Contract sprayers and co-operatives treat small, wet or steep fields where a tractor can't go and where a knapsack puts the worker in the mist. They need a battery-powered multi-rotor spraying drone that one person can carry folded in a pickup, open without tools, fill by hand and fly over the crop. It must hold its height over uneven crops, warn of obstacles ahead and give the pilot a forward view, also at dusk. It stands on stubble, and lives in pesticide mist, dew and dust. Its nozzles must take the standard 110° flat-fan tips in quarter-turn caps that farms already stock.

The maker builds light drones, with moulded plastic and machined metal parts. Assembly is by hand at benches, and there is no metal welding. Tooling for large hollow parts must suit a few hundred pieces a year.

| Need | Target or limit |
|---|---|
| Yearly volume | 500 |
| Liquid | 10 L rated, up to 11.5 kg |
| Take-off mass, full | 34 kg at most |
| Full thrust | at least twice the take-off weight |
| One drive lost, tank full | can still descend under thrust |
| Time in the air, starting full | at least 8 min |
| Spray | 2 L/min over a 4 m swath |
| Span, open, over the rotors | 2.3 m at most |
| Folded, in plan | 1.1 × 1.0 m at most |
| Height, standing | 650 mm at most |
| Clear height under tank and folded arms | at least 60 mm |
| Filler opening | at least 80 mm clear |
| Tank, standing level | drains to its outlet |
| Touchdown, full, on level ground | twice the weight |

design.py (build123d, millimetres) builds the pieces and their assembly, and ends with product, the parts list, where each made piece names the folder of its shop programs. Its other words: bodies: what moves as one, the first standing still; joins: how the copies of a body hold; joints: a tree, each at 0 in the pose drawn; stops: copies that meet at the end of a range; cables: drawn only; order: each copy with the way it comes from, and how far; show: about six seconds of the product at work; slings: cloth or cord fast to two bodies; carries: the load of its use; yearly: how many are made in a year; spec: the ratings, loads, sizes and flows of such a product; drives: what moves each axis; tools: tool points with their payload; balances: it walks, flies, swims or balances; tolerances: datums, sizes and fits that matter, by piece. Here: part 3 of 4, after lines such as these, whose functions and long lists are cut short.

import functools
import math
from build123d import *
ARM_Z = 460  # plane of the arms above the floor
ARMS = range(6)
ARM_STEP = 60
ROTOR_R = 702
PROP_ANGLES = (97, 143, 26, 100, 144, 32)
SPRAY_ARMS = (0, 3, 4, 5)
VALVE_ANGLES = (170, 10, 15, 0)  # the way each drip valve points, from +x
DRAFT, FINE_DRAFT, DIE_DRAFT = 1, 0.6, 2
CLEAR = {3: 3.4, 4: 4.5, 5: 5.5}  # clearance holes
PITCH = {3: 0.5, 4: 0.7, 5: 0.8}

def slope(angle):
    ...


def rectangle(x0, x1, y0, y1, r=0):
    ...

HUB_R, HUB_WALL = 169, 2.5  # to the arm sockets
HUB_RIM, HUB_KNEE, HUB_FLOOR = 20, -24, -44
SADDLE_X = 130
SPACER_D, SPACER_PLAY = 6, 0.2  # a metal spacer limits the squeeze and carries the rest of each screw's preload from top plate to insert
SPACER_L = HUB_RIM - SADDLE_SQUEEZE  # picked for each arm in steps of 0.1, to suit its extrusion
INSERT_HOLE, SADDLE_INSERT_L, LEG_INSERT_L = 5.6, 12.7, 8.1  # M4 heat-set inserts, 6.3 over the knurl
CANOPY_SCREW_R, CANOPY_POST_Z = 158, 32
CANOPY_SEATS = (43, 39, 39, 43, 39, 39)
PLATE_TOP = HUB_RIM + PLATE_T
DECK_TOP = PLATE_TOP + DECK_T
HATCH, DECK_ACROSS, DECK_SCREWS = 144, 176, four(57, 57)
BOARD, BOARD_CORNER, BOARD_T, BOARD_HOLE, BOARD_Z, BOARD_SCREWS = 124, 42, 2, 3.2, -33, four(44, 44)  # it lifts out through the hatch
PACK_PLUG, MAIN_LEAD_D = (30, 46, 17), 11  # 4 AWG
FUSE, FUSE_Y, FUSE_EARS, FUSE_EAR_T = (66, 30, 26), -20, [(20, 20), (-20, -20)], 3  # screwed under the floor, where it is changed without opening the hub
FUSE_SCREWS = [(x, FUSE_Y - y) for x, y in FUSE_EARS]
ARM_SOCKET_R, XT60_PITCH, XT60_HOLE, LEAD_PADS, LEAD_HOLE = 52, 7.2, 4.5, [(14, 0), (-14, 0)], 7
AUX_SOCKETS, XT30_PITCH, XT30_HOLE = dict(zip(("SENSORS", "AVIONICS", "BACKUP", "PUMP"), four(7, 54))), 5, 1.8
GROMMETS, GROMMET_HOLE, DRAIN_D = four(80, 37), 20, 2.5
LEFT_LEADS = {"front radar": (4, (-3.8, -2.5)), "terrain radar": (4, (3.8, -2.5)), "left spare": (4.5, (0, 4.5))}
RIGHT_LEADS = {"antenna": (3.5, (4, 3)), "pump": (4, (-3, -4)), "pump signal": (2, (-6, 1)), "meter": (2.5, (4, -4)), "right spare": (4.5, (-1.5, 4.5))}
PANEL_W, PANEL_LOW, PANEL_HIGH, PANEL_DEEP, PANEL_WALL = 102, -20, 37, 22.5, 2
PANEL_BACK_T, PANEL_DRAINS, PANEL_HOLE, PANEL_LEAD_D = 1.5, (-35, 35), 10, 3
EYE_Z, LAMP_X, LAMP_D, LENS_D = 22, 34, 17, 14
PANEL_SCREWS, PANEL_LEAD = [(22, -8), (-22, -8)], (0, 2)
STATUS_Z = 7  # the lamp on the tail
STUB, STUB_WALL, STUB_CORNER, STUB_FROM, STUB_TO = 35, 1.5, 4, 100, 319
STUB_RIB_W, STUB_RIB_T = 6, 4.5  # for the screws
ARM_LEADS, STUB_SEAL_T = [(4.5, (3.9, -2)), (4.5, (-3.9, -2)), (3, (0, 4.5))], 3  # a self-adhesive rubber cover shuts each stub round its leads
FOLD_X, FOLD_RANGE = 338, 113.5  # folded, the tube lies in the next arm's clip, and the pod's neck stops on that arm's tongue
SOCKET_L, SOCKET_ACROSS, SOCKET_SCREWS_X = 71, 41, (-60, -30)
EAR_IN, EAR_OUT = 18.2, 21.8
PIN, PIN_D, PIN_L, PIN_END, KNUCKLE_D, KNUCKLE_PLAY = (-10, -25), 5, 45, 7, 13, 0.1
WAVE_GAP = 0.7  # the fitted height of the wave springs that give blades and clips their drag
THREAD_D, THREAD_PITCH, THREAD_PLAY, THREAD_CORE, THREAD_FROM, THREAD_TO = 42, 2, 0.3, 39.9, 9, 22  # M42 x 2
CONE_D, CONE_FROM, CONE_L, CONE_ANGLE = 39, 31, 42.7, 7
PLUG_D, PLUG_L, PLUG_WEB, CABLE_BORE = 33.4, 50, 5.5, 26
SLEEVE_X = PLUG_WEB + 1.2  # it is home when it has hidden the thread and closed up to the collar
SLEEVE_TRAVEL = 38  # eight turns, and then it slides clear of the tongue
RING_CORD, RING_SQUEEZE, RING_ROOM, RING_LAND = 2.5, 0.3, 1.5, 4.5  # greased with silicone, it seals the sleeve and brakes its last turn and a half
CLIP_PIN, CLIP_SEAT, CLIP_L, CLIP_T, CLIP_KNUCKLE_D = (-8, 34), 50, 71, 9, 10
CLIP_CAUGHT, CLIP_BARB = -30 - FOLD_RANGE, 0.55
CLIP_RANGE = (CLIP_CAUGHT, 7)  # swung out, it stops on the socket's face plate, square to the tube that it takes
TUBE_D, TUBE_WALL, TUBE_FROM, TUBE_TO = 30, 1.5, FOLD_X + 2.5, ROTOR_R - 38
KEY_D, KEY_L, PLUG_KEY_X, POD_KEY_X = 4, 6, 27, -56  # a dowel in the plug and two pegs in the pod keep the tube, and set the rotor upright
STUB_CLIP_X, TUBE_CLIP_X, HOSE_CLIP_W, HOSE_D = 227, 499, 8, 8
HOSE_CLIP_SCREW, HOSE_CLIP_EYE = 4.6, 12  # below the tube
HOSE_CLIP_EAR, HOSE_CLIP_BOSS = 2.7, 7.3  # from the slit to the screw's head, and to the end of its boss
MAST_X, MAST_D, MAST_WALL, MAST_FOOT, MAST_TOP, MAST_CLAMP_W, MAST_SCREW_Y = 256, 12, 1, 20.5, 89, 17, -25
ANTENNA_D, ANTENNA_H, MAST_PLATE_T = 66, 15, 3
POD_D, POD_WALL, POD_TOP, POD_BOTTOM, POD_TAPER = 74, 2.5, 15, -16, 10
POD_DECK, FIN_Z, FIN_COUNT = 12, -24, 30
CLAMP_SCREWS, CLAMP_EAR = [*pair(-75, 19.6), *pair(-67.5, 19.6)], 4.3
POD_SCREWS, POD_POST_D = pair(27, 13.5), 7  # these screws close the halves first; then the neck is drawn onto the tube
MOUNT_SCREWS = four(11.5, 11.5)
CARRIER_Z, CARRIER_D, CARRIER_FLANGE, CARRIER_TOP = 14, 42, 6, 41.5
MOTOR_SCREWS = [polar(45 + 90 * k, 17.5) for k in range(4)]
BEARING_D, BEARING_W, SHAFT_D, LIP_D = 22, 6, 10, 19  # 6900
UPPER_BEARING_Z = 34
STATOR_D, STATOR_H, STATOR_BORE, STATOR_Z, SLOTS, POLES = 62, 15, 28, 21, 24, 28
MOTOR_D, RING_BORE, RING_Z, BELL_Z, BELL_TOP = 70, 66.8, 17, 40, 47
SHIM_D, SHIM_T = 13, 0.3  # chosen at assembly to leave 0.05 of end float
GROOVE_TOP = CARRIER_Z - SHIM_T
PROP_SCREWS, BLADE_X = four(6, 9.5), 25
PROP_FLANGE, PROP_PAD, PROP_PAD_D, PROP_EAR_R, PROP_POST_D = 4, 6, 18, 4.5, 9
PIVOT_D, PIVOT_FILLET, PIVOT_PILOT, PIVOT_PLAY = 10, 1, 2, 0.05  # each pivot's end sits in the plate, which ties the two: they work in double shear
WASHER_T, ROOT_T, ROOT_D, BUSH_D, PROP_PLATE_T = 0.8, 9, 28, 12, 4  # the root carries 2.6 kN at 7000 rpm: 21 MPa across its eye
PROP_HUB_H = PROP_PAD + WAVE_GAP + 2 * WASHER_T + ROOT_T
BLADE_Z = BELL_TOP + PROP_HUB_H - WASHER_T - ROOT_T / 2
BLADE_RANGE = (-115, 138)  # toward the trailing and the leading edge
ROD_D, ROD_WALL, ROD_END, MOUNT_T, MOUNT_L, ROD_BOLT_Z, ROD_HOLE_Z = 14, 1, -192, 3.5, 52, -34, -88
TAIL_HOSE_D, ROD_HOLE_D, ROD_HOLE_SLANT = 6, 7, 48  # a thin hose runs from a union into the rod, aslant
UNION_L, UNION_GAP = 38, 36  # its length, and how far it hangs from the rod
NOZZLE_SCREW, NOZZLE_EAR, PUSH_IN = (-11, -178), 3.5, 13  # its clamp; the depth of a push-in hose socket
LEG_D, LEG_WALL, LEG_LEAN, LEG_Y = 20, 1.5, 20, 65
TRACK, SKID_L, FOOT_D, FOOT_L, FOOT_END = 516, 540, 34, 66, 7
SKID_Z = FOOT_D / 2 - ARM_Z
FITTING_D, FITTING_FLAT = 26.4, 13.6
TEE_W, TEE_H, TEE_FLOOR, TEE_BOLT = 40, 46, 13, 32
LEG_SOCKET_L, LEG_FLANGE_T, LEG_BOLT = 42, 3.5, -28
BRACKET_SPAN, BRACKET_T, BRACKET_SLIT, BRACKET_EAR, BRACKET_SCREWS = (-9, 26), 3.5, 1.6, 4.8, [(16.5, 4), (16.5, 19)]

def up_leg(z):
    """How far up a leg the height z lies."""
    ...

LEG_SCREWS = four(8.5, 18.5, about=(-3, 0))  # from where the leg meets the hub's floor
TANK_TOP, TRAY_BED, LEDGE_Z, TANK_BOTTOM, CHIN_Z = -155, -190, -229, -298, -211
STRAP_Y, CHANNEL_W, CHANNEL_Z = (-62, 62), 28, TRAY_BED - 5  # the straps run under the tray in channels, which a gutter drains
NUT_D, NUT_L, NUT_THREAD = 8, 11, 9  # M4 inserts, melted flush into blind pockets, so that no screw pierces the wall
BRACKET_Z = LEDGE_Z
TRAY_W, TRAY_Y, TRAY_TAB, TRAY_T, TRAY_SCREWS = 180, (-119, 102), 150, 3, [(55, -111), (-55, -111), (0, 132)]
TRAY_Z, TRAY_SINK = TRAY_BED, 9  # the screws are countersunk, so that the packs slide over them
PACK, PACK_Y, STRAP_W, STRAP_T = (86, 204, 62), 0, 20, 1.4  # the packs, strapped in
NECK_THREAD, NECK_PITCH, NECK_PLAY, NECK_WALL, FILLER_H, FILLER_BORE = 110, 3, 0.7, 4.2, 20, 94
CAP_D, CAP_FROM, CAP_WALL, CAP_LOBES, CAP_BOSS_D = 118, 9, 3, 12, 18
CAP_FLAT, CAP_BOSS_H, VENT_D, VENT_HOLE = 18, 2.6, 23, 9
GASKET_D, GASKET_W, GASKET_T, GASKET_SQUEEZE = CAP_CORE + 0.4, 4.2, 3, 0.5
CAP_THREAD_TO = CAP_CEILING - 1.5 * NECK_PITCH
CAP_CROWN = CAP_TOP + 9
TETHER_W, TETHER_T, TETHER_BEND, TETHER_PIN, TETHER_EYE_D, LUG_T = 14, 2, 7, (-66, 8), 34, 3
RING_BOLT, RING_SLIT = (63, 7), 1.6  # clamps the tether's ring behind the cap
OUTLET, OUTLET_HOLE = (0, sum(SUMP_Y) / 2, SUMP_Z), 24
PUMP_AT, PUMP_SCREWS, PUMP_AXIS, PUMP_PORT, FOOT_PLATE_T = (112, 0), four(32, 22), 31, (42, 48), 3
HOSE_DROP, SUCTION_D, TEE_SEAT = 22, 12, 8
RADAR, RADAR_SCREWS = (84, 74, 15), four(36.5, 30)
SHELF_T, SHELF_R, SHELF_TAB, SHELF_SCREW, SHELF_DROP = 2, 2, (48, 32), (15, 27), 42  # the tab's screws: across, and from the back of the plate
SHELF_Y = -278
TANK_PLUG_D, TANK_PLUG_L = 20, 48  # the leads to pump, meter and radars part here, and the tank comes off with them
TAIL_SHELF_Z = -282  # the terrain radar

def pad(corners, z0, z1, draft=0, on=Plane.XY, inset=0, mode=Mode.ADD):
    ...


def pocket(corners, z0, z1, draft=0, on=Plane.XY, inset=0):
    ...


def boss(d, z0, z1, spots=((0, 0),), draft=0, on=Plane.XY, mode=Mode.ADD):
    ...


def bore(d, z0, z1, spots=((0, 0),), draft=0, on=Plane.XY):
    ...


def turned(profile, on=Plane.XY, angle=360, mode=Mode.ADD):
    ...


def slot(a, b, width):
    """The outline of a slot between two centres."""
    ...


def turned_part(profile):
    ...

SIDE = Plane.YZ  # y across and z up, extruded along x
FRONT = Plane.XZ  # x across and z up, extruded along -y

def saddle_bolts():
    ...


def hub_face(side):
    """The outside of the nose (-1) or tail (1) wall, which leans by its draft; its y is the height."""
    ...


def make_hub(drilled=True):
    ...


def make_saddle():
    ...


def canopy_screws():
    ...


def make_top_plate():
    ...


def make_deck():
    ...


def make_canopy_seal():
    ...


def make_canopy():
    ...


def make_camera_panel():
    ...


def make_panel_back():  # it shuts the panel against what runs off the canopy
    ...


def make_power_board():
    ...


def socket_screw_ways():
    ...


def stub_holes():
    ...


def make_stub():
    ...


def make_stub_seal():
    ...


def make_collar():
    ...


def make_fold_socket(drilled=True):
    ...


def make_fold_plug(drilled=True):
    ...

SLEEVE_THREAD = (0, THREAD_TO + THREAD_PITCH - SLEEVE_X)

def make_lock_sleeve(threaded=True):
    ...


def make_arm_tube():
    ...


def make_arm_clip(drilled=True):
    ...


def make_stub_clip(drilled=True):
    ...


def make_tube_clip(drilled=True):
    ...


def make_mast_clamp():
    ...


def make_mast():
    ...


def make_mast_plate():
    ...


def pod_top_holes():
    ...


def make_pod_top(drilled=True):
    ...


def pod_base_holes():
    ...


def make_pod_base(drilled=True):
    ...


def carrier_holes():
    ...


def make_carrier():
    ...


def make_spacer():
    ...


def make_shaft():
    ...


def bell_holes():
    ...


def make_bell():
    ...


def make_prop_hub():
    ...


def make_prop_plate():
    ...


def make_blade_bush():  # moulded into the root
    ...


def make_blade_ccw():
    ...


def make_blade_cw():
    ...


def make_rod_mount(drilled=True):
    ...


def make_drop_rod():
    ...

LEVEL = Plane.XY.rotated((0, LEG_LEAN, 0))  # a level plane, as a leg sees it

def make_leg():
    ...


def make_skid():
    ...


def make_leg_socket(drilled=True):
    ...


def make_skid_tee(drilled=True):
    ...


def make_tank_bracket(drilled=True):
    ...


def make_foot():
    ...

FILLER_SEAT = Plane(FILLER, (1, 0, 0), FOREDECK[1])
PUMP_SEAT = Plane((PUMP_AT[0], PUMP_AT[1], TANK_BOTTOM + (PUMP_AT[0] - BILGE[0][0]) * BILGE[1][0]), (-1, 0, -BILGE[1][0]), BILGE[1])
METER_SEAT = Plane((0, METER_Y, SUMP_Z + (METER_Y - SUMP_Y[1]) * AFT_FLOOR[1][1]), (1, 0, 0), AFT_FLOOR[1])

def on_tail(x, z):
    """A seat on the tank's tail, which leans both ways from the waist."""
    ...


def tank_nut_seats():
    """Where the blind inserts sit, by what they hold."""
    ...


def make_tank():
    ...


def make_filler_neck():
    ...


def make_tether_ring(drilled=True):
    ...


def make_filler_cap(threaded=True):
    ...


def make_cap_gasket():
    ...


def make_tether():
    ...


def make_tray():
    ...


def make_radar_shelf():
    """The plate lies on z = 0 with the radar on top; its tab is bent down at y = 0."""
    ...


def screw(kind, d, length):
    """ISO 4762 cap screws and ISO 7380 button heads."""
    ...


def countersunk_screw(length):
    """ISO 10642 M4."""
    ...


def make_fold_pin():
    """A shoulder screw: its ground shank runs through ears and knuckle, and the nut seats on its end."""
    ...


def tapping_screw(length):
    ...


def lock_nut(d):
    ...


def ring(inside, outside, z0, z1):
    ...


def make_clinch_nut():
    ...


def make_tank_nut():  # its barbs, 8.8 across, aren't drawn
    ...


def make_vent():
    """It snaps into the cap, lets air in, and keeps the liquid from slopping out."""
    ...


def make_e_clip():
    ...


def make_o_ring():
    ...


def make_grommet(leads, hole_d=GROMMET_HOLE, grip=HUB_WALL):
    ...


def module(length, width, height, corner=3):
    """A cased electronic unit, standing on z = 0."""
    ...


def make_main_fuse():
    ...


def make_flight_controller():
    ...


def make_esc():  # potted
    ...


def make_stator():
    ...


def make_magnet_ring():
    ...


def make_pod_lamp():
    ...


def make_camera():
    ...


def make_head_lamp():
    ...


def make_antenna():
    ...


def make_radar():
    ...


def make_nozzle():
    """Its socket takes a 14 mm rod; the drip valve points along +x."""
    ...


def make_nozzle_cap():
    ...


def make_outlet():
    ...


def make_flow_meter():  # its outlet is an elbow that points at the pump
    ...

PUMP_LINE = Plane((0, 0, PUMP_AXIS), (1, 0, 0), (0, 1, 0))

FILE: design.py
def make_pump():
    reach, y = PUMP_PORT
    with BuildPart() as p:
        pad(rectangle(-38, 38, -30, 30, 5), 0, FOOT_PLATE_T)
        pad(rectangle(-15, 15, -28, 28), FOOT_PLATE_T, 14)
        turned([(0, -46), (22, -46), (25, -43), (25, 20), (0, 20)], PUMP_LINE)
        pad(rectangle(-25, 25, -25, 25, 8), 20, 62, on=PUMP_LINE)
        pad(rectangle(-16, 16, -20, 14, 4), 62, 74, 5, PUMP_LINE)
        for side, hose in ((1, SUCTION_D), (-1, HOSE_D)):  # push-in ports
            boss(hose + 5, 0, side * reach, [(y, PUMP_AXIS)], on=SIDE)
            bore(hose, side * reach, side * (reach - PUSH_IN), [(y, PUMP_AXIS)], on=SIDE)
        bore(7, -reach, reach, [(y, PUMP_AXIS)], on=SIDE)
        turned([(0, -46), (3.02, -46), (3.02, -34), (14.5, -34), (14.5, 8), (3.02, 8), (3.02, 22), (13, 22), (13, 36), (0, 36)], PUMP_LINE, mode=Mode.SUBTRACT)
        bore(CLEAR[4], 0, 6, PUMP_SCREWS)
    return p.part


def make_pump_rotor():
    with BuildPart() as p:
        turned([(0, -45), (3, -45), (3, -33.9), (14, -33.9), (14, 7.9), (3, 7.9), (3, 24), (0, 24)], PUMP_LINE)
        boss(19, 24, 34, [(2, 0)], on=PUMP_LINE)  # the eccentric
    return p.part


def make_pack():
    wide, long, high = PACK
    with BuildPart() as p:
        pad(rectangle(-wide / 2, wide / 2, 0, high, 5), -long / 2, long / 2, on=FRONT)
        pad(slot((-wide / 2 + 22, high / 2), (wide / 2 - 22, high / 2), 32), -long / 2, -long / 2 - 8, 20, FRONT)
    return p.part


def make_strap():
    inside = rectangle(-PACK[0], PACK[0], 0, TRAY_T + PACK[2], 0.4)[:2] + rectangle(-PACK[0], PACK[0], 0, TRAY_T + PACK[2], 5)[2:]
    with BuildPart() as p:
        pad(inside, -STRAP_W / 2, STRAP_W / 2, on=FRONT, inset=-STRAP_T)
        pad(rectangle(20, 40, -STRAP_W / 2 - 2, STRAP_W / 2 + 2, 3), TRAY_T + PACK[2], TRAY_T + PACK[2] + 4)  # buckle
        pocket(inside, -STRAP_W, STRAP_W, on=FRONT)
    return p.part


def make_hose_tee():
    """Its run lies along z and its branch along +x."""
    with BuildPart() as p:
        ports = (Plane.XY, Plane((0, 0, 0), z_dir=(0, 0, -1)), SIDE)
        for port in ports:
            turned([(0, 0), (5.5, 0), (5.5, 5), (7.5, 7), (7.5, 18), (6.5, 18), (6.5, 21), (0, 21)], port)
        for port in ports:
            turned([(0, 0), (2.5, 0), (2.5, TEE_SEAT), (HOSE_D / 2, TEE_SEAT), (HOSE_D / 2, 21), (0, 21)], port, mode=Mode.SUBTRACT)
    return p.part


def make_hose_union():
    wide, narrow, far = HOSE_D / 2, TAIL_HOSE_D / 2, UNION_L - PUSH_IN
    outside = [(6, 0), (6, 3), (7, 3), (7, 15), (4.5, 18), (4.5, 20), (6.2, 23), (6.2, UNION_L - 3), (5.2, UNION_L - 3), (5.2, UNION_L)]
    return turned_part([(wide, 0), *outside, (narrow, UNION_L), (narrow, far), (2, far), (2, PUSH_IN), (wide, PUSH_IN)])


def make_tank_plug():
    r = TANK_PLUG_D / 2
    return turned_part([(0, 0), (r - 2, 0), (r - 1, 14), (r, 15), (r, 33), (r - 1, 34), (r - 2, TANK_PLUG_L), (0, TANK_PLUG_L)])


def make_lead_plug():
    return turned_part([(0, 0), (3.5, 0), (5.5, 6), (5.5, 14), (4, 16), (4, 20), (6, 22), (6, 34), (0, 34)])


# ================================================================ where the copies stand
CENTRE = Pos(0, 0, ARM_Z)
OUTWARD, OVER = Rot(0, 90, 0), Rot(180, 0, 0)
ARM = [CENTRE * Rot(0, 0, ARM_STEP * k) for k in ARMS]
FOLD = [arm * Pos(FOLD_X, 0, 0) for arm in ARM]
POD = [arm * Pos(ROTOR_R, 0, 0) for arm in ARM]
PROP = [POD[k] * Rot(0, 0, PROP_ANGLES[k] - ARM_STEP * k) for k in ARMS]
ROOT = [prop * Rot(0, 0, a) * Pos(BLADE_X, 0, BLADE_Z) for prop in PROP for a in (0, 180)]
SPRAY = [POD[k] for k in SPRAY_ARMS]
NOZZLE = [POD[k] * Rot(0, 0, a - ARM_STEP * k) for k, a in zip(SPRAY_ARMS, VALVE_ANGLES)]
GEAR = [CENTRE * Rot(0, 0, a) * Pos(TRACK / 2, 0, SKID_Z) * Rot(0, -LEG_LEAN, 0) for a in (0, 180)]
LEG = [gear * Pos(0, y, 0) for gear in GEAR for y in (LEG_Y, -LEG_Y)]
LEG_TOP = [leg * Pos(0, 0, up_leg(HUB_FLOOR)) for leg in LEG]
BRACKET = [leg * Pos(0, 0, up_leg(BRACKET_Z)) for leg in LEG]
NOSE = CENTRE * hub_face(-1).location
PANEL = NOSE * Pos(0, 0, PANEL_BACK_T)
FILLER_AT, PUMP, METER = (CENTRE * seat.location for seat in (FILLER_SEAT, PUMP_SEAT, METER_SEAT))
NUT_SEATS = {use: [CENTRE * seat.location for seat in seats] for use, seats in tank_nut_seats().items()}
SHELF = [CENTRE * Pos(0, SHELF_Y, CHIN_Z) * Rot(90, 0, 0),
         CENTRE * on_tail(0, TAIL_SHELF_Z).location * Pos(0, SHELF_SCREW[1], SHELF_T) * Rot(90, 0, 0) * Rot(0, 180, 0)]
RADAR_AT = [shelf * Pos(0, -SHELF_DROP, SHELF_T) for shelf in SHELF]
MAST = ARM[0] * Pos(MAST_X, 0, 0)
STUB_CLIP = [arm * Pos(STUB_CLIP_X, 0, 0) * SIDE.location for arm in ARM]
TUBE_CLIP = [ARM[k] * Pos(TUBE_CLIP_X, 0, 0) * SIDE.location for k in SPRAY_ARMS]
BOARD_TOP, SOCKET_H, PAD_T = BOARD_Z + BOARD_T, 26, 3

UNITS = {"Power module": (0, 70), "Backup module": (0, -70), "CAN hub": (62, 0), "Receiver": (-62, 0)}  # on the deck
TEES = [Pos(222, 36, -300) * Rot(0, 0, 180), *(Pos(side * 165, -62, -62) * Rot(0, 0, side * 55) * OUTWARD for side in (1, -1))]
MAIN_BEND, POLE_X, MAIN_Z = 3 * MAIN_LEAD_D, 7, -90  # the plugs hang on their leads between hub and packs
PLUG_X, PLUG_Y = GROMMETS[0][0] - POLE_X, GROMMETS[0][1] + MAIN_BEND + 2 + PACK_PLUG[1] / 2
TANK_PLUGS = [CENTRE * Pos(side * 160, -12, -168) for side in (1, -1)]
LEAD_PLUGS = [ARM[k] * Pos(TUBE_CLIP_X + 12, side * 13, -18) * OUTWARD for k, side in ((0, 1), (3, -1))]  # tied on inboard of where the arm clip grips
PARKED_PLUG, PARKED_AT = (10.2, 14, 6), [(side * 78, 16) for side in (1, -1)]  # the inner ends of these leads lie capped on the hub's floor
ROD_INLET = [pod * Pos((ROD_WALL - ROD_D) / 2, 0, ROD_HOLE_Z) * Rot(0, 90 + ROD_HOLE_SLANT, 0) for pod in SPRAY]
UNION = [inlet * Pos(0, 0, -UNION_GAP - UNION_L) for inlet in ROD_INLET]


def at(bases, spots=((0, 0),), z=0, turn=Pos()):
    return [base * Pos(*spot, z) * turn for base in (bases if isinstance(bases, list) else [bases]) for spot in spots]


def aimed(point, way):
    return Plane(point, z_dir=way).location


def bolted(bases, points, way, half):
    """The places of bolts' heads on the side that way points to, and of their nuts on the other."""
    return [[base * aimed(Vector(p) + Vector(way) * (side * half), Vector(way) * side) for base in bases for p in points] for side in (1, -1)]


def ear(y):
    """Half the height over the socket's ears, which taper."""
    return EAR_OUT + 0.4 - (abs(y) - 4) * slope(FINE_DRAFT)


PLACES = {
    "Hub": [CENTRE], "Canopy": [CENTRE], "Tank": [CENTRE],
    "Saddle insert": at(CENTRE, saddle_bolts()),
    "Saddle spacer": at(CENTRE, saddle_bolts()),
    "Leg insert": at([top * LEVEL.location for top in LEG_TOP], LEG_SCREWS, 0, OVER),
    "Board insert": at(CENTRE, BOARD_SCREWS, BOARD_Z),
    "Grommet": at(CENTRE, GROMMETS[:2], HUB_FLOOR), "Left grommet": at(CENTRE, GROMMETS[2:3], HUB_FLOOR), "Right grommet": at(CENTRE, GROMMETS[3:], HUB_FLOOR),
    "Power board": at(CENTRE, z=BOARD_Z),
    "Board screw": at(CENTRE, BOARD_SCREWS, BOARD_TOP),
    "Arm socket": at(ARM, [(ARM_SOCKET_R, 0)], BOARD_TOP),
    "Small socket": at(CENTRE, AUX_SOCKETS.values(), BOARD_TOP),
    "Main fuse": at(CENTRE, [(0, FUSE_Y)], HUB_FLOOR, OVER),
    "Fuse insert": at(CENTRE, FUSE_SCREWS, HUB_FLOOR, OVER),
    "Fuse screw": at(CENTRE, FUSE_SCREWS, HUB_FLOOR - FUSE_EAR_T, OVER),
    "Camera panel": [PANEL], "Panel back": [NOSE], "Panel grommet": at(NOSE, [PANEL_LEAD], -HUB_WALL),
    "Camera": at(PANEL, [(0, EYE_Z - 2)], PANEL_DEEP),
    "Head lamp": at(PANEL, [(LAMP_X, EYE_Z), (-LAMP_X, EYE_Z)], PANEL_DEEP),
    "Panel screw": at(NOSE, PANEL_SCREWS, -HUB_WALL, OVER),
    "Status lamp": at(CENTRE * hub_face(1).location, [(0, STATUS_Z)]),
    "Saddle": at(ARM, [(SADDLE_X, 0)]),
    "Canopy insert": at(CENTRE, canopy_screws(), CANOPY_POST_Z),
    "Top plate": at(CENTRE, z=HUB_RIM),
    "Saddle screw": at(CENTRE, saddle_bolts(), PLATE_TOP),
    "Deck nut": at(CENTRE, DECK_SCREWS, HUB_RIM, OVER),
    "Deck": at(CENTRE, z=PLATE_TOP),
    "Deck screw": at(CENTRE, DECK_SCREWS, DECK_TOP),
    "Damping pad": at(CENTRE, z=DECK_TOP),
    "Flight controller": at(CENTRE, z=DECK_TOP + PAD_T),
    **{name: at(CENTRE, [spot], DECK_TOP) for name, spot in UNITS.items()},
    "Canopy seal": at(CENTRE, z=PLATE_TOP),
    "Canopy screw": [CENTRE * Pos(*spot, seat) for spot, seat in zip(canopy_screws(), CANOPY_SEATS)],
    # arms
    "Stub": at(ARM, [(STUB_FROM, 0)]),
    "Stub seal": at(ARM, [(STUB_FROM - STUB_SEAL_T, 0)], turn=SIDE.location),
    "Collar": at(ARM, [(HUB_R + 0.1, 0)], turn=OUTWARD),
    "Stub clip": STUB_CLIP, "Tube clip": TUBE_CLIP,
    "Stub clip screw": at(STUB_CLIP, [(HOSE_CLIP_EAR, -STUB / 2 - HOSE_CLIP_SCREW)], turn=OUTWARD),
    "Tube clip screw": at(TUBE_CLIP, [(HOSE_CLIP_EAR, -TUBE_D / 2 - HOSE_CLIP_SCREW)], turn=OUTWARD),
    "Fold socket": FOLD, "Fold plug": FOLD,
    "Socket screw": [fold * aimed(Vector(x, 0, 0) + way * (SOCKET_ACROSS / 2), way) for fold in FOLD for x, way in socket_screw_ways()],
    "Pin washer": [fold * Pos(*PIN, z) for fold in FOLD for z in (EAR_IN - 1, -EAR_IN)],
    "Arm clip": at(FOLD, [CLIP_PIN], WAVE_GAP / 2),
    "Clip washer": at(FOLD, [CLIP_PIN], -EAR_IN),
    "Arm tube": at(ARM, [(TUBE_FROM, 0)], turn=OUTWARD),
    "Tube key": at(FOLD, [(PLUG_KEY_X, 0.2 - CONE_D / 2)], turn=Rot(-90, 0, 0)),
    "Sleeve ring": at(FOLD, [(PLUG_L + RING_CORD / 2, 0)], turn=OUTWARD),
    "Lock sleeve": at(FOLD, [(SLEEVE_X, 0)], turn=OUTWARD),
    "Mast clamp": [MAST], "Mast": at(MAST, z=MAST_FOOT), "Mast plate": at(MAST, z=MAST_TOP), "Antenna": at(MAST, z=MAST_TOP + MAST_PLATE_T),
    # pods, motors and propellers
    "Pod top": POD, "Pod base": POD, "Pod lamp": POD, "Carrier": POD, "Stator": POD,
    "Speed controller": at(POD, z=POD_BOTTOM + POD_WALL),
    "Clamp screw": at(POD, CLAMP_SCREWS, CLAMP_EAR),
    "Pod screw": at(POD, POD_SCREWS, POD_BOTTOM, OVER),
    "Motor screw": at(POD, MOTOR_SCREWS, POD_DECK, OVER),
    "Bearing outer": [pod * Pos(0, 0, z) for pod in POD for z in (CARRIER_Z, UPPER_BEARING_Z)],
    "Bearing inner": [prop * Pos(0, 0, z) for prop in PROP for z in (CARRIER_Z, UPPER_BEARING_Z)],
    "Spacer": at(POD, z=CARRIER_Z + BEARING_W),
    "Shaft": PROP, "Bell": PROP, "Magnet ring": PROP,
    "Shim": at(PROP, z=GROOVE_TOP),
    "Shaft clip": at(PROP, z=GROOVE_TOP - 1),
    "Prop hub": at(PROP, z=BELL_TOP),
    "Prop screw": at(PROP, PROP_SCREWS, BELL_TOP + PROP_FLANGE),
    "Blade washer": [root * Pos(0, 0, z) for root in ROOT for z in (-ROOT_T / 2 - WASHER_T, ROOT_T / 2)],
    "Drag washer": at(ROOT, z=-ROOT_T / 2 - WASHER_T - WAVE_GAP),
    "Blade bush": ROOT,
    "Blade CCW": [root for n, root in enumerate(ROOT) if n // 2 % 2 == 0],
    "Blade CW": [root for n, root in enumerate(ROOT) if n // 2 % 2],
    "Prop plate": at(PROP, z=BELL_TOP + PROP_HUB_H),
    "Blade bolt": at(ROOT, z=ROOT_T / 2 + WASHER_T + PROP_PLATE_T),
    "Rod mount": at(SPRAY, z=FIN_Z),
    "Mount screw": at(SPRAY, MOUNT_SCREWS, FIN_Z - MOUNT_T, OVER),
    "Drop rod": at(SPRAY, z=ROD_END),
    "Nozzle": NOZZLE, "Nozzle cap": NOZZLE,
    # landing gear
    "Skid": [gear * Rot(90, 0, 0) for gear in GEAR],
    "Foot": [gear * Rot(side * 90, 0, 0) * Pos(0, 0, -SKID_L / 2 - FOOT_END) for gear in GEAR for side in (1, -1)],
    "Skid tee": LEG, "Leg": LEG, "Leg socket": LEG_TOP, "Tank bracket": BRACKET,
    "Leg screw": at([top * LEVEL.location for top in LEG_TOP], LEG_SCREWS, -LEG_FLANGE_T, OVER),
    # tank
    "Tank nut": [seat for seats in NUT_SEATS.values() for seat in seats],
    "Tank screw": at(NUT_SEATS["legs"], z=BRACKET_T),
    "Tray": at(CENTRE, z=TRAY_Z),
    "Tray screw": at(NUT_SEATS["tray"], z=TRAY_T),
    "Filler neck": [FILLER_AT], "Tether ring": [FILLER_AT], "Filler cap": [FILLER_AT], "Tether": [FILLER_AT],
    "Vent": at(FILLER_AT, z=CAP_CROWN + CAP_BOSS_H),
    "Cap gasket": at(FILLER_AT, z=FILLER_H - GASKET_SQUEEZE / 2),
    "Outlet": [CENTRE * Pos(OUTLET)], "Flow meter": [METER], "Pump": [PUMP], "Pump rotor": [PUMP],
    "Pump screw": at(NUT_SEATS["pump"] + NUT_SEATS["meter"], z=FOOT_PLATE_T),
    "Radar shelf": SHELF,
    "Shelf screw": at(NUT_SEATS["radars"], z=SHELF_T),
    "Radar": RADAR_AT, "Radome": at(RADAR_AT, z=RADAR[2]),
    "Radar nut": at(RADAR_AT, RADAR_SCREWS, -SHELF_T, OVER),
    "Radar screw": at(RADAR_AT, RADAR_SCREWS, RADAR[2] - 3),
    "Pack": at(CENTRE, [(PACK[0] / 2, PACK_Y), (-PACK[0] / 2, PACK_Y)], TRAY_Z + TRAY_T),
    "Strap": at(CENTRE, [(0, y) for y in STRAP_Y], TRAY_Z),
    "Pack plug": at(CENTRE, [(PLUG_X, PLUG_Y), (-PLUG_X, PLUG_Y)], MAIN_Z - PACK_PLUG[2] / 2),
    "Hose tee": [CENTRE * tee for tee in TEES],
    "Hose union": UNION, "Lead plug": LEAD_PLUGS, "Parked plug": at(CENTRE, PARKED_AT, HUB_FLOOR + HUB_WALL), "Tank plug": TANK_PLUGS,
}
PLACES["Fold pin"], PLACES["Nut washer"] = bolted(FOLD, [(*PIN, 0)], (0, 0, 1), ear(PIN[1]))
PLACES["Pin nut"] = at(PLACES["Fold pin"], z=-PIN_L, turn=OVER)
PLACES["Nozzle bolt"], PLACES["Nozzle nut"] = bolted(NOZZLE, [(NOZZLE_SCREW[0], 0, NOZZLE_SCREW[1])], (0, -1, 0), NOZZLE_EAR)
PLACES["Clip pin"], PLACES["Clip nut"] = bolted(FOLD, [(*CLIP_PIN, 0)], (0, 0, 1), ear(CLIP_PIN[1]))
PLACES["Mast bolt"], PLACES["Mast nut"] = bolted([MAST], [(0, MAST_SCREW_Y, 0)], (0, 0, 1), 5)
PLACES["Rod bolt"], PLACES["Rod nut"] = bolted(SPRAY, [(0, 0, ROD_BOLT_Z)], (0, -1, 0), ROD_D / 2 + 2.95)
PLACES["Tee bolt"], PLACES["Tee nut"] = bolted(LEG, [(0, 0, 0), (0, 0, TEE_BOLT)], (1, 0, 0), FITTING_FLAT)
PLACES["Leg bolt"], PLACES["Leg nut"] = bolted(LEG_TOP, [(0, 0, LEG_BOLT)], (1, 0, 0), FITTING_D / 2 - 0.22)
PLACES["Bracket bolt"], PLACES["Bracket nut"] = bolted(BRACKET, [(x, 0, z) for x, z in BRACKET_SCREWS], (0, -1, 0), BRACKET_EAR + 0.02)
PLACES["Ring bolt"], PLACES["Ring nut"] = bolted([FILLER_AT], [(0, *RING_BOLT)], (1, 0, 0), RING_SLIT / 2 + LUG_T)
PLACES["Tether pin"], PLACES["Tether nut"] = bolted([FILLER_AT], [(0, *TETHER_PIN)], (1, 0, 0), TETHER_W / 2 + 0.4 + LUG_T)

# standard parts, by the pieces that they stand for
STANDARD = {
    "ISO4762 M3x8": ["Prop screw", "Mount screw", "Motor screw"], "ISO4762 M3x10": ["Clamp screw"], "ISO4762 M3x12": ["Nozzle bolt", "Ring bolt"], "ISO4762 M3x16": ["Bracket bolt", "Mast bolt", "Radar screw"],
    "ISO4762 M3x22": ["Pod screw"], "ISO4762 M3x50": ["Clip pin"], "ISO4762 M4x10": ["Leg screw", "Tank screw", "Pump screw"], "ISO4762 M4x35": ["Saddle screw"],
    "ISO7380 M3x6": ["Board screw", "Deck screw"], "ISO7380 M3x8": ["Socket screw", "Fuse screw"], "ISO7380 M3x16": ["Canopy screw"], "ISO7380 M3x25": ["Tether pin", "Rod bolt"],
    "ISO7380 M4x10": ["Shelf screw"], "ISO7380 M4x16": ["Blade bolt"], "ISO7380 M4x35": ["Tee bolt", "Leg bolt"], "ISO10642 M4x10": ["Tray screw"],
    "ISO10511 M3": ["Clip nut", "Mast nut", "Rod nut", "Bracket nut", "Tether nut", "Ring nut", "Nozzle nut"], "ISO10511 M4": ["Tee nut", "Leg nut", "Pin nut"],
    "TAPPING 2.9x9.5": ["Stub clip screw", "Tube clip screw"], "TAPPING 2.9x13": ["Panel screw"], "ISO2338 4x6": ["Tube key"],
    "INSERT M3x6": ["Board insert", "Canopy insert", "Fuse insert"], "CLINCH M3": ["Radar nut", "Deck nut"], "NYLON M5": ["Pin washer"], "ISO7089 M5": ["Nut washer"],
}


def standard(name):
    kind, size = next(code for code, names in STANDARD.items() if name in names).split()
    d, *length = (float(v) for v in size.lstrip("M").split("x"))
    if kind == "TAPPING":
        return tapping_screw(*length)
    if kind == "INSERT":
        return ring(d, d + 1, -length[0], 0)
    if kind == "CLINCH":
        return make_clinch_nut()
    if kind in ("NYLON", "ISO7089"):
        return ring(5.3, 10, 0, 1)
    if kind == "ISO2338":
        return turned_part([(0, 0), (d / 2 - 0.2, 0), (d / 2, 0.6), (d / 2, length[0] - 0.6), (d / 2 - 0.2, length[0]), (0, length[0])])
    if kind == "ISO10642":
        return countersunk_screw(*length)
    return lock_nut(d) if kind == "ISO10511" else screw(kind, d, *length)


def copies(name, piece=None):
    piece = piece or standard(name)
    return [place * piece for place in PLACES[name]]


if __name__ == "__main__":
    assembly = Compound(children=[
        *copies("Hub", make_hub()),  # Hub
        *copies("Canopy", make_canopy()),  # Canopy
        *copies("Tank", make_tank()),  # Tank
        *copies("Saddle insert", ring(4, INSERT_HOLE, -SADDLE_INSERT_L, 0)),  # Saddle insert
        *copies("Saddle spacer", ring(4.2, SPACER_D, 0, SPACER_L)),  # Saddle spacer
        *copies("Leg insert", ring(4, INSERT_HOLE, -LEG_INSERT_L, 0)),  # Leg insert
        *copies("Board insert"),  # Board insert
        *copies("Grommet", make_grommet([(MAIN_LEAD_D, (0, 0))])),  # Grommet
        *copies("Left grommet", make_grommet(LEFT_LEADS.values())),  # Left grommet
        *copies("Right grommet", make_grommet(RIGHT_LEADS.values())),  # Right grommet
        *copies("Power board", make_power_board()),  # Power board
        *copies("Board screw"),  # Board screw
        *copies("Arm socket", module(8, 16, SOCKET_H, 2)),  # Arm socket
        *copies("Small socket", module(10.2, 5.2, SOCKET_H - 8, 1.5)),  # Small socket
        *copies("Main fuse", make_main_fuse()),  # Main fuse
        *copies("Fuse insert"),  # Fuse insert
        *copies("Fuse screw"),  # Fuse screw
        *copies("Camera panel", make_camera_panel()),  # Camera panel
        *copies("Panel back", make_panel_back()),  # Panel back
        *copies("Panel grommet", make_grommet([(PANEL_LEAD_D, (0, 0))], PANEL_HOLE, HUB_WALL + PANEL_BACK_T)),  # Panel grommet
        *copies("Camera", make_camera()),  # Camera
        *copies("Head lamp", make_head_lamp()),  # Head lamp
        *copies("Panel screw"),  # Panel screw
        *copies("Status lamp", module(24, 24, 8, 5)),  # Status lamp
        *copies("Saddle", make_saddle()),  # Saddle
        *copies("Canopy insert"),  # Canopy insert
        *copies("Top plate", make_top_plate()),  # Top plate
        *copies("Saddle screw"),  # Saddle screw
        *copies("Deck nut"),  # Deck nut
        *copies("Deck", make_deck()),  # Deck
        *copies("Deck screw"),  # Deck screw
        *copies("Damping pad", module(44, 64, PAD_T, 1)),  # Damping pad
        *copies("Flight controller", make_flight_controller()),  # Flight controller
        *copies("Power module", module(53.4, 34.4, 14.5)),  # Power module
        *copies("Backup module", module(53.4, 34.4, 14.5)),  # Backup module
        *copies("CAN hub", module(30, 50, 14)),  # CAN hub
        *copies("Receiver", module(30, 50, 13)),  # Receiver
        *copies("Canopy seal", make_canopy_seal()),  # Canopy seal
        *copies("Canopy screw"),  # Canopy screw
        *copies("Stub", make_stub()),  # Stub
        *copies("Stub seal", make_stub_seal()),  # Stub seal
        *copies("Collar", make_collar()),  # Collar
        *copies("Stub clip", make_stub_clip()),  # Stub clip
        *copies("Tube clip", make_tube_clip()),  # Tube clip
        *copies("Stub clip screw"),  # Stub clip screw
        *copies("Tube clip screw"),  # Tube clip screw
        *copies("Fold socket", make_fold_socket()),  # Fold socket
        *copies("Fold plug", make_fold_plug()),  # Fold plug
        *copies("Socket screw"),  # Socket screw
        *copies("Pin washer"),  # Pin washer
        *copies("Arm clip", make_arm_clip()),  # Arm clip
        *copies("Clip washer", ring(3.2, 8, 0, WAVE_GAP)),  # Clip washer
        *copies("Arm tube", make_arm_tube()),  # Arm tube
        *copies("Tube key"),  # Tube key
        *copies("Sleeve ring", make_o_ring()),  # Sleeve ring
        *copies("Lock sleeve", make_lock_sleeve()),  # Lock sleeve
        *copies("Mast clamp", make_mast_clamp()),  # Mast clamp
        *copies("Mast", make_mast()),  # Mast
        *copies("Mast plate", make_mast_plate()),  # Mast plate
        *copies("Antenna", make_antenna()),  # Antenna
        *copies("Pod top", make_pod_top()),  # Pod top
        *copies("Pod base", make_pod_base()),  # Pod base
        *copies("Pod lamp", make_pod_lamp()),  # Pod lamp
        *copies("Carrier", make_carrier()),  # Carrier
        *copies("Stator", make_stator()),  # Stator
        *copies("Speed controller", make_esc()),  # Speed controller
        *copies("Clamp screw"),  # Clamp screw
        *copies("Pod screw"),  # Pod screw
        *copies("Motor screw"),  # Motor screw
        *copies("Bearing outer", ring(14.4, BEARING_D, 0, BEARING_W)),  # Bearing outer
        *copies("Bearing inner", ring(SHAFT_D, 13.8, 0, BEARING_W)),  # Bearing inner
        *copies("Spacer", make_spacer()),  # Spacer
        *copies("Shaft", make_shaft()),  # Shaft
        *copies("Bell", make_bell()),  # Bell
        *copies("Magnet ring", make_magnet_ring()),  # Magnet ring
        *copies("Shim", ring(SHAFT_D + 0.1, SHIM_D, 0, SHIM_T)),  # Shim
        *copies("Shaft clip", make_e_clip()),  # Shaft clip
        *copies("Prop hub", make_prop_hub()),  # Prop hub
        *copies("Prop screw"),  # Prop screw
        *copies("Blade washer", ring(PIVOT_D + 0.3, PROP_PAD_D, 0, WASHER_T)),  # Blade washer
        *copies("Drag washer", ring(PIVOT_D + 2 * PIVOT_FILLET + 0.3, PROP_PAD_D, 0, WAVE_GAP)),  # Drag washer
        *copies("Blade bush", make_blade_bush()),  # Blade bush
        *copies("Blade CCW", make_blade_ccw()),  # Blade CCW
        *copies("Blade CW", make_blade_cw()),  # Blade CW
        *copies("Prop plate", make_prop_plate()),  # Prop plate
        *copies("Blade bolt"),  # Blade bolt
        *copies("Rod mount", make_rod_mount()),  # Rod mount
        *copies("Mount screw"),  # Mount screw
        *copies("Drop rod", make_drop_rod()),  # Drop rod
        *copies("Nozzle", make_nozzle()),  # Nozzle
        *copies("Nozzle cap", make_nozzle_cap()),  # Nozzle cap
        *copies("Skid", make_skid()),  # Skid
        *copies("Foot", make_foot()),  # Foot
        *copies("Skid tee", make_skid_tee()),  # Skid tee
        *copies("Leg", make_leg()),  # Leg
        *copies("Leg socket", make_leg_socket()),  # Leg socket
        *copies("Tank bracket", make_tank_bracket()),  # Tank bracket
        *copies("Leg screw"),  # Leg screw
        *copies("Tank nut", make_tank_nut()),  # Tank nut
        *copies("Tank screw"),  # Tank screw
        *copies("Tray", make_tray()),  # Tray
        *copies("Tray screw"),  # Tray screw
        *copies("Filler neck", make_filler_neck()),  # Filler neck
        *copies("Tether ring", make_tether_ring()),  # Tether ring
        *copies("Filler cap", make_filler_cap()),  # Filler cap
        *copies("Tether", make_tether()),  # Tether
        *copies("Vent", make_vent()),  # Vent
        *copies("Cap gasket", make_cap_gasket()),  # Cap gasket
        *copies("Outlet", make_outlet()),  # Outlet
        *copies("Flow meter", make_flow_meter()),  # Flow meter
        *copies("Pump", make_pump()),  # Pump
        *copies("Pump rotor", make_pump_rotor()),  # Pump rotor
        *copies("Pump screw"),  # Pump screw
        *copies("Radar shelf", make_radar_shelf()),  # Radar shelf
        *copies("Shelf screw"),  # Shelf screw
        *copies("Radar", make_radar()),  # Radar
        *copies("Radome", module(64, 66, 3, 4)),  # Radome
        *copies("Radar nut"),  # Radar nut
        *copies("Radar screw"),  # Radar screw
        *copies("Pack", make_pack()),  # Pack
        *copies("Strap", make_strap()),  # Strap
        *copies("Pack plug", module(*PACK_PLUG)),  # Pack plug
        *copies("Hose tee", make_hose_tee()),  # Hose tee
        *copies("Hose union", make_hose_union()),  # Hose union
        *copies("Lead plug", make_lead_plug()),  # Lead plug
        *copies("Parked plug", module(*PARKED_PLUG, 1.5)),  # Parked plug
        *copies("Tank plug", make_tank_plug()),  # Tank plug
        *copies("Fold pin", make_fold_pin()),  # Fold pin
        *copies("Nut washer"),  # Nut washer
        *copies("Pin nut"),  # Pin nut
        *copies("Nozzle bolt"),  # Nozzle bolt
        *copies("Nozzle nut"),  # Nozzle nut
        *copies("Clip pin"),  # Clip pin
        *copies("Clip nut"),  # Clip nut
        *copies("Mast bolt"),  # Mast bolt
        *copies("Mast nut"),  # Mast nut
        *copies("Rod bolt"),  # Rod bolt
        *copies("Rod nut"),  # Rod nut
        *copies("Tee bolt"),  # Tee bolt
        *copies("Tee nut"),  # Tee nut
        *copies("Leg bolt"),  # Leg bolt
        *copies("Leg nut"),  # Leg nut
        *copies("Bracket bolt"),  # Bracket bolt
        *copies("Bracket nut"),  # Bracket nut
        *copies("Ring bolt"),  # Ring bolt
        *copies("Ring nut"),  # Ring nut
        *copies("Tether pin"),  # Tether pin
        *copies("Tether nut"),  # Tether nut
    ])


# ================================================================ the product
def every(name):
    return [f"{name}-{n + 1}" for n in range(len(PLACES[name]))]


def share(name, k, among=6):
    """The copies of a piece that belong to the k-th of so many arms, legs or nozzles."""
    each = len(PLACES[name]) // among
    return every(name)[k * each:(k + 1) * each]


def shares(names, k, among=6):
    return [copy for name in names for copy in share(name, k, among)]


def place_of(copy):
    name, _, number = copy.rpartition("-")
    return PLACES[name][int(number) - 1]


def point(base, *p):
    return [round(v, 3) for v in (base * Pos(*p)).position]


def way(base, *v):
    return [round(c, 5) + 0 for c in ((base * Pos(*v)).position - base.position).normalized()]


def blades(k):
    return share("Blade CW" if k % 2 else "Blade CCW", k // 2, 3)


def made(name, material, finish, **more):
    return {name: dict(folder=name.lower().replace(" ", "_"), material=material, finish=finish, **more)}


def bought(name, what, finish, grams, material="ABS", **more):
    return {name: dict(bought=what, finish=finish, grams=grams, material=material, **more)}


def thread(male, d, pitch, start, end):
    return {"male": male, "d": d, "pitch": pitch, "from": list(start), "to": list(end)}


def tapped(holes, wall=None):
    return [thread(False, h["tap"], PITCH[h["tap"]], h["at"], Vector(h["at"]) + Vector(h["along"]) * (wall or h["tap_depth"])) for h in holes if "tap" in h]


NYLON, ALLOY, STRONG_ALLOY, CASTING = "PA6-GF30", "aluminium 6061-T6", "aluminium 7075-T6", "aluminium A380"
LAMINATE = "phenolic laminate"
BLACK, WHITE, PAINTED, ANODISED, RUBBER = "#232528 plastic", "#e9ecec plastic", "#17181b paint", "#17181b anodised", "black rubber"
MOTOR = "frameless outrunner motor 6215, 180 rpm/V, 60 V 60 A"
PUMP_UNIT = "brushless motor with driver and diaphragm pump head, 44 to 60 V 60 W, 5 L/min, push-in ports"
LAP_THREAD = [thread(True, THREAD_D, THREAD_PITCH, (THREAD_FROM, 0, 0), (THREAD_TO, 0, 0))]
insert_thread = lambda length: [thread(False, 4, PITCH[4], (0, 0, 0), (0, 0, -length))]
# Screws in metal and in inserts are set with threadlocker, and all nuts are lock nuts
PIECES = {name: {"bought": code, **({"finish": "stainless steel"} if code.startswith(("ISO", "TAPPING")) else {})} for code, names in STANDARD.items() for name in names}

for entry in (
    made("Hub", NYLON, BLACK), made("Saddle", NYLON, BLACK), made("Canopy", "ASA", "#f6c01e plastic"), made("Camera panel", "ASA", BLACK), made("Panel back", "ASA", BLACK),
    made("Top plate", ALLOY, ANODISED), made("Deck", LAMINATE, "black"), made("Tray", LAMINATE, "black"),
    made("Canopy seal", "foam", RUBBER), made("Stub seal", "rubber EPDM", RUBBER), made("Power board", "FR4", "green"),
    made("Stub", "aluminium 6063-T6", ANODISED, threads=tapped(stub_holes(), STUB_RIB_T)), made("Collar", "rubber EPDM", "#2c2f33 plastic"),
    made("Fold socket", NYLON, BLACK, threads=LAP_THREAD), made("Fold plug", NYLON, BLACK, threads=LAP_THREAD),
    made("Lock sleeve", NYLON, "#2c2f33 plastic", threads=[thread(False, THREAD_D, THREAD_PITCH, *((0, 0, z) for z in SLEEVE_THREAD))]),
    made("Arm clip", NYLON, BLACK), made("Stub clip", "PA6", BLACK), made("Tube clip", "PA6", BLACK),
    made("Mast clamp", "PA12", BLACK), made("Mast", ALLOY, ANODISED), made("Mast plate", "PA12", BLACK),
    made("Pod top", CASTING, PAINTED, threads=tapped(pod_top_holes())), made("Pod base", CASTING, PAINTED, threads=tapped(pod_base_holes())),
    made("Carrier", ALLOY, "aluminium", threads=tapped(carrier_holes())), made("Spacer", ALLOY, "aluminium"), made("Shaft", "stainless steel 420", "stainless steel"),
    made("Bell", STRONG_ALLOY, ANODISED, threads=tapped(bell_holes())),
    made("Prop hub", STRONG_ALLOY, ANODISED, threads=[thread(False, 4, PITCH[4], (x, 0, PROP_HUB_H + PIVOT_PILOT), (x, 0, 0)) for x in (BLADE_X, -BLADE_X)]), made("Prop plate", ALLOY, ANODISED),
    made("Blade CCW", NYLON, "#3f4952 plastic"), made("Blade CW", NYLON, "#3f4952 plastic"),
    made("Rod mount", NYLON, BLACK), made("Drop rod", ALLOY, ANODISED),
    made("Leg", ALLOY, ANODISED), made("Skid", ALLOY, ANODISED), made("Leg socket", NYLON, BLACK), made("Skid tee", NYLON, BLACK),
    made("Tank bracket", NYLON, BLACK), made("Foot", "rubber EPDM", "#2c2f33 plastic"),
    made("Tank", "HDPE", WHITE),
    made("Filler neck", "HDPE", WHITE, threads=[thread(True, NECK_THREAD, NECK_PITCH, (0, 0, CAP_FROM), (0, 0, FILLER_H))]),
    made("Filler cap", "PP", BLACK, threads=[thread(False, NECK_THREAD, NECK_PITCH, (0, 0, CAP_FROM), (0, 0, CAP_THREAD_TO))]),
    made("Cap gasket", "rubber EPDM", RUBBER), made("Tether ring", NYLON, BLACK), made("Tether", "rubber EPDM", "#2c2f33 plastic"),
    made("Radar shelf", "aluminium 5052-H32", ANODISED),
    {"Sleeve ring": {"bought": "ORING 30x2.5"}, "Shaft clip": {"bought": "DIN6799 8"},
     "Bearing outer": {"bought": "BEARING 6900"}, "Bearing inner": {"bought": "BEARING 6900"}},
    bought("Clip washer", "wave spring washer 3.2 x 8 x 0.15, free height 1.4, 25 N/mm", "stainless steel", 0.05, "stainless spring steel 301", flexible=True),
    bought("Drag washer", "wave spring washer 12.3 x 18 x 0.3, free height 1.6, 70 N/mm", "stainless steel", 0.3, "stainless spring steel 301", flexible=True),
    bought("Blade washer", "thrust washer 10.3 x 18 x 0.8", "white plastic", 0.2, "acetal (POM)"),
    bought("Blade bush", "plain bush 10 x 12 x 9, running fit", "bronze", 2.6, "phosphor bronze"),
    bought("Fold pin", "low-head shoulder screw, 5 x 45 with an M4 end", "stainless steel", 8.5, "stainless steel 304", threads=[thread(True, 4, PITCH[4], (0, 0, -PIN_L), (0, 0, -PIN_L - PIN_END))]),
    bought("Saddle insert", "knurled heat-set insert M4 x 12.7, for a 5.6 hole", "brass", 1.5, "brass C360", threads=insert_thread(SADDLE_INSERT_L)),
    bought("Leg insert", "knurled heat-set insert M4 x 8.1, for a 5.6 hole", "brass", 1, "brass C360", threads=insert_thread(LEG_INSERT_L)),
    bought("Saddle spacer", f"round spacer (compression limiter) 4.2 x 6 x {SPACER_L:g}, sold cut to length", "aluminium", 0.8, ALLOY),
    bought("Shim", "shim ring 10 x 13 x 0.3", "stainless steel", 0.1, "stainless steel 304"),
    bought("Vent", "snap-in tank breather with check valve, for a 9 mm hole", "#2c2f33 plastic", 2, "rubber EPDM"),
    bought("Main fuse", "bolt-down fuse 350 A 70 V in its sealed holder", BLACK, 70, "PA6"),
    bought("Tank nut", "barbed blind heat-set insert M4 x 11 for soft plastics, for an 8 hole", "stainless steel", 3.4, "stainless steel 316", threads=insert_thread(NUT_THREAD)),
    bought("Grommet", "sealing grommet for a 20 mm hole, one lead of 11", RUBBER, 2, "rubber EPDM"),
    bought("Left grommet", "split sealing grommet for a 20 mm hole, three leads", RUBBER, 2, "rubber EPDM"),
    bought("Right grommet", "split sealing grommet for a 20 mm hole, five leads", RUBBER, 2, "rubber EPDM"),
    bought("Panel grommet", "sealing grommet for a 10 mm hole, one lead of 3", RUBBER, 0.6, "rubber EPDM"),
    bought("Arm tube", "woven carbon fibre tube 30 x 27 with an insulating glass ply outside, cut and cross-drilled to order", "#303438 plastic", 67, "carbon fibre"),
    bought("Stator", MOTOR, "copper", 215, "steel"), bought("Magnet ring", MOTOR, PAINTED, 105, "steel"),
    bought("Speed controller", "potted field-oriented ESC, 60 V 80 A", "#1c3f2a plastic", 60, "aluminium"),
    bought("Pod lamp", "LED navigation lamp 12 V 1 W", "#f2f2ee plastic", 6, "PC"),
    bought("Arm socket", "XT60 board socket with its plug, 60 A", "#f0b90b plastic", 8, "PA6"),
    bought("Small socket", "XT30 board socket with its plug, 15 A", "#f0b90b plastic", 3, "PA6"),
    bought("Pack plug", "anti-spark battery plug pair with 12 mm contacts, 350 A", BLACK, 75, "PA6"),
    bought("Tank plug", "sealed twelve-pin plug pair, 60 V 5 A", BLACK, 18, "PA6"),
    bought("Lead plug", "sealed two-pin plug, 12 V 5 A", BLACK, 6, "PA6"), bought("Parked plug", "XT30 plug with insulating cap, 15 A", "#f0b90b plastic", 2, "PA6"),
    bought("Flight controller", "flight controller with three inertial units and two barometers, 5 V 5 W", "#55595e paint", 87, "aluminium"),
    bought("Damping pad", "self-adhesive damping foam pad 44 x 64 x 3", RUBBER, 2, "foam"),
    bought("Power module", "power module 60 V to 5 V 3 A", "#55595e paint", 41, "aluminium"), bought("Backup module", "backup power module 60 V to 5 V 3 A", "#55595e paint", 44, "aluminium"),
    bought("CAN hub", "CAN bus module with step-down converter, 60 V to 12 V 4 A", BLACK, 35), bought("Receiver", "radio receiver 2.4 GHz on 5 V 1 W, with video link on 12 V 2 W", BLACK, 45),
    bought("Camera", "video camera 12 V 1 W", "black plastic", 14), bought("Head lamp", "LED spot lamp 12 V 2 W", "#f4f1e2 plastic", 8, "PC"),
    bought("Status lamp", "LED status lamp 5 V 0.5 W", "#c9ccce plastic", 13, "PC"), bought("Antenna", "satellite antenna with compass, 5 V", "white plastic", 45),
    bought("Radar", "radar sensor 24 GHz, 12 V 3 W, IP67", "black plastic", 105, "aluminium"), bought("Radome", "radar sensor 24 GHz, 12 V 3 W, IP67", "#8e949b plastic", 12),
    bought("Nozzle", "nozzle body with drip valve and 6 mm push-in inlet, to clamp on a 14 mm rod", BLACK, 38, "PA6"), bought("Nozzle cap", "quarter-turn cap with flat fan tip 110-015", "#12b08a plastic", 8, "acetal (POM)"),
    bought("Outlet", "spin-weld tank outlet with screw-out strainer and 12 mm push-in swivel elbow", BLACK, 30, "HDPE"), bought("Flow meter", "flow meter 0.2 to 6 L/min, 5 V, push-in ports", BLACK, 45, "acetal (POM)"),
    bought("Pump", PUMP_UNIT, BLACK, 320, "aluminium"), bought("Pump rotor", PUMP_UNIT, "steel", 70, "steel"),
    bought("Hose tee", "push-in hose tee 8 mm", BLACK, 12, "acetal (POM)"), bought("Hose union", "push-in reducing hose union, 8 mm to 6 mm", BLACK, 6, "acetal (POM)"),
    bought("Pack", "lithium-polymer battery 6S 22.2 V 22 Ah with protection and thermistor", "#1b1c1f plastic", 2600),
    bought("Strap", "hook-and-loop webbing strap 20 x 600", "#34363a plastic", 18, "fabric"),
):
    PIECES.update(entry)

BODIES = {"frame": ["Hub-1"], "pump": ["Pump rotor-1"], "cap": ["Filler cap-1", "Cap gasket-1", "Vent-1"]}
JOINTS = [{"name": "pump", "type": "hinge", "on": "frame", "moves": "pump", "at": point(PUMP, 0, 0, PUMP_AXIS), "axis": [0, 1, 0]},
          {"name": "cap", "type": "screw", "on": "frame", "moves": "cap", "at": point(FILLER_AT, 0, 0, CAP_FROM), "axis": way(FILLER_AT, 0, 0, 1), "pitch": NECK_PITCH,
           "range": [0, 1440], "comes_out": True, "holds_by": ["Cap gasket-1", "Filler neck-1"]}]
DRIVES = [{"joint": "pump", "by": ["Pump-1", "Pump rotor-1"], "rated": 0.2, "peak": 0.4, "speed": 18000}]
STOPS, UP, UNSCREWED = [], [0, 0, 1], 360 * SLEEVE_TRAVEL / THREAD_PITCH


def stowed(k):
    """The propeller turned across its arm, with both blades laid back along it."""
    turn = (ARM_STEP * k + 90 - PROP_ANGLES[k]) % 360
    return {f"rotor {k + 1}": turn, f"blade {k + 1}a": 90, f"blade {k + 1}b": -90}


for k in ARMS:
    n, before = k + 1, (k - 1) % 6
    BODIES[f"arm {n}"] = shares(["Fold plug", "Arm tube", "Tube key", "Sleeve ring", "Pod top", "Pod base", "Pod lamp", "Speed controller", "Clamp screw", "Pod screw", "Motor screw",
                                 "Carrier", "Stator", "Spacer", "Bearing outer"], k)
    if k in SPRAY_ARMS:
        BODIES[f"arm {n}"] += shares(["Tube clip", "Tube clip screw", "Rod mount", "Mount screw", "Drop rod", "Rod bolt", "Rod nut",
                                     "Nozzle", "Nozzle bolt", "Nozzle nut", "Nozzle cap", "Hose union"], SPRAY_ARMS.index(k), 4)
    BODIES[f"sleeve {n}"], BODIES[f"clip {n}"] = share("Lock sleeve", k), share("Arm clip", k)
    BODIES[f"rotor {n}"] = shares(["Bell", "Shaft", "Magnet ring", "Bearing inner", "Shim", "Shaft clip", "Prop hub", "Prop screw", "Drag washer", "Blade washer", "Prop plate", "Blade bolt"], k)
    room = {f"sleeve {n}": UNSCREWED, f"sleeve {before + 1}": UNSCREWED, **stowed(k), **stowed(before), f"fold {before + 1}": -60}
    JOINTS += [
        {"name": f"fold {n}", "type": "hinge", "on": "frame", "moves": f"arm {n}", "at": point(FOLD[k], *PIN, 0), "axis": UP, "range": [-FOLD_RANGE, 0], "after": room,
         "holds_by": shares(["Lock sleeve", "Fold socket"], k)},
        {"name": f"sleeve {n}", "type": "screw", "on": f"arm {n}", "moves": f"sleeve {n}", "at": point(FOLD[k], THREAD_FROM, 0, 0), "axis": way(ARM[k], 1, 0, 0),
         "pitch": THREAD_PITCH, "range": [0, UNSCREWED], "comes_out": True, "holds_by": shares(["Sleeve ring", "Lock sleeve"], k)},
        {"name": f"clip {n}", "type": "hinge", "on": "frame", "moves": f"clip {n}", "at": point(FOLD[k], *CLIP_PIN, 0), "axis": UP, "range": list(CLIP_RANGE),
         "holds_by": shares(["Clip washer", "Arm clip"], k)},
        {"name": f"rotor {n}", "type": "hinge", "on": f"arm {n}", "moves": f"rotor {n}", "at": point(POD[k], 0, 0, STATOR_Z), "axis": UP},
    ]
    for letter, copy, bush, washer in zip("ab", blades(k), share("Blade bush", k), share("Blade washer", k)[::2]):
        BODIES[f"blade {n}{letter}"] = [copy, bush]
        JOINTS.append({"name": f"blade {n}{letter}", "type": "hinge", "on": f"rotor {n}", "moves": f"blade {n}{letter}", "at": point(place_of(copy), 0, 0, 0), "axis": UP,
                       "range": sorted(v * (-1 if k % 2 else 1) for v in BLADE_RANGE), "holds_by": [washer, copy]})
    STOPS += [{"joint": f"fold {n}", "at": 0, "between": shares(["Fold plug", "Fold socket"], k)},
              {"joint": f"fold {n}", "at": -FOLD_RANGE, "between": share("Pod top", k) + share("Fold socket", before)},
              {"joint": f"clip {n}", "at": CLIP_CAUGHT, "between": shares(["Arm clip", "Fold socket"], k)}]
    # 180 rpm/V gives 0.053 N m an ampere: 30 A steady, 57 A at the peak. Hover at 31 kg asks 1.3 N m at 4650 rpm, twice that thrust 2.5 N m at 6550.
    DRIVES.append({"joint": f"rotor {n}", "by": shares(["Stator", "Magnet ring"], k), "rated": 1.6, "peak": 3, "speed": 42000})
BODIES["arm 1"].append("Lead plug-1")
BODIES["arm 4"].append("Lead plug-2")


def joined(first, second, how):
    """Each copy of the first piece with its copy of the second."""
    a, b = every(first), every(second)
    return [[copy, b[n * len(b) // len(a)], how] for n, copy in enumerate(a)]


JOINS = [join for first, second, how in (
    # the knurled inserts are melted in
    ("Saddle insert", "Hub", "press"), ("Leg insert", "Hub", "press"), ("Board insert", "Hub", "press"), ("Fuse insert", "Hub", "press"), ("Canopy insert", "Saddle", "press"),
    ("Tank nut", "Tank", "press"), ("Deck nut", "Top plate", "press"), ("Radar nut", "Radar shelf", "press"),
    *((name, "Hub", "snap") for name in ("Grommet", "Left grommet", "Right grommet")), ("Panel grommet", "Panel back", "snap"),
    ("Arm socket", "Power board", "solder"), ("Small socket", "Power board", "solder"),  # each is drawn as one with its plug, which pulls out
    ("Camera", "Camera panel", "glue"), ("Head lamp", "Camera panel", "glue"), ("Panel back", "Camera panel", "glue"), ("Canopy seal", "Top plate", "glue"),
    # these stick on foam tape, and peel off to be changed
    ("Status lamp", "Hub", "glue"), ("Parked plug", "Hub", "glue"), ("Damping pad", "Deck", "glue"), ("Flight controller", "Damping pad", "glue"), *((name, "Deck", "glue") for name in UNITS),
    ("Saddle", "Stub", "clamp"), ("Collar", "Stub", "press"), ("Stub clip", "Stub", "clamp"), ("Stub seal", "Stub", "glue"),
    ("Arm tube", "Fold plug", "glue"), ("Tube key", "Fold plug", "press"),
    ("Fold socket", "Stub", "glue"),  # epoxy fills the seat's draft, so that the eight screws clamp on solid
    ("Mast", "Mast clamp", "glue"), ("Mast plate", "Mast", "glue"), ("Antenna", "Mast plate", "glue"),
    ("Pod top", "Arm tube", "clamp"), ("Speed controller", "Pod base", "glue"), ("Pod lamp", "Pod base", "glue"),
    ("Stator", "Carrier", "glue"), ("Shaft", "Bell", "press"), ("Magnet ring", "Bell", "glue"), ("Shaft clip", "Shaft", "snap"),
    ("Bearing outer", "Carrier", "press"), ("Bearing inner", "Shaft", "press"),  # light fits, K6 and j5, drawn at the nominal size
    ("Nozzle", "Drop rod", "clamp"), ("Nozzle cap", "Nozzle", "press"),  # the cap locks by a quarter turn, on its own gasket
    ("Foot", "Skid", "press"), ("Tank bracket", "Leg", "clamp"),
    ("Filler neck", "Tank", "weld"), ("Outlet", "Tank", "weld"), ("Tether ring", "Filler neck", "clamp"),
    ("Vent", "Filler cap", "snap"), ("Cap gasket", "Filler cap", "press"),
) for join in joined(first, second, how)]
JOINS += [[f"Tube clip-{n + 1}", f"Arm tube-{k + 1}", "clamp"] for n, k in enumerate(SPRAY_ARMS)] + [["Mast clamp-1", "Stub-1", "clamp"]]
JOINS += [[copy, bush, "overmould"] for k in ARMS for copy, bush in zip(blades(k), share("Blade bush", k))]
JOINS += [[strap, pack, "tie"] for strap in every("Strap") for pack in [*every("Pack"), "Tray-1"]]  # drawn tight through a buckle, and closed by hook and loop


# ---------------------------------------------------------------- order of assembly
def put(names, travel, along=(0, 0, 1), base=None):
    """Steps for copies that come in along one of their own axes, or along one of base's; those that come the same way share a step."""
    steps = {}
    for copy in names:
        steps.setdefault(tuple(way(base or place_of(copy), *along)), []).append(copy)
    return [{"put": same, "from": list(direction), "travel": travel} for direction, same in steps.items()]


def group(name, first, steps, direction, travel):
    return [{"group": name, "steps": [{"put": first}, *steps]}, {"put": ["@" + name], "from": direction, "travel": travel}]


DOWN, OUT, IN = (0, 0, -1), (1, 0, 0), (-1, 0, 0)


def motor_steps(k):
    own = lambda name: share(name, k)
    low, high = ([outer, inner] for outer, inner in zip(own("Bearing outer"), own("Bearing inner")))
    bell = group(f"bell {k + 1}", own("Bell"), put(own("Shaft"), 45) + put(own("Magnet ring"), 10, DOWN), UP, 40)
    steps = put(own("Stator"), 28) + put(high, 32, DOWN) + bell + put(own("Spacer"), 28, DOWN) + put(low, 12, DOWN) + put(own("Shim"), 6, DOWN) + put(own("Shaft clip"), 20, IN)
    return group(f"motor {k + 1}", own("Carrier"), steps, UP, 10)
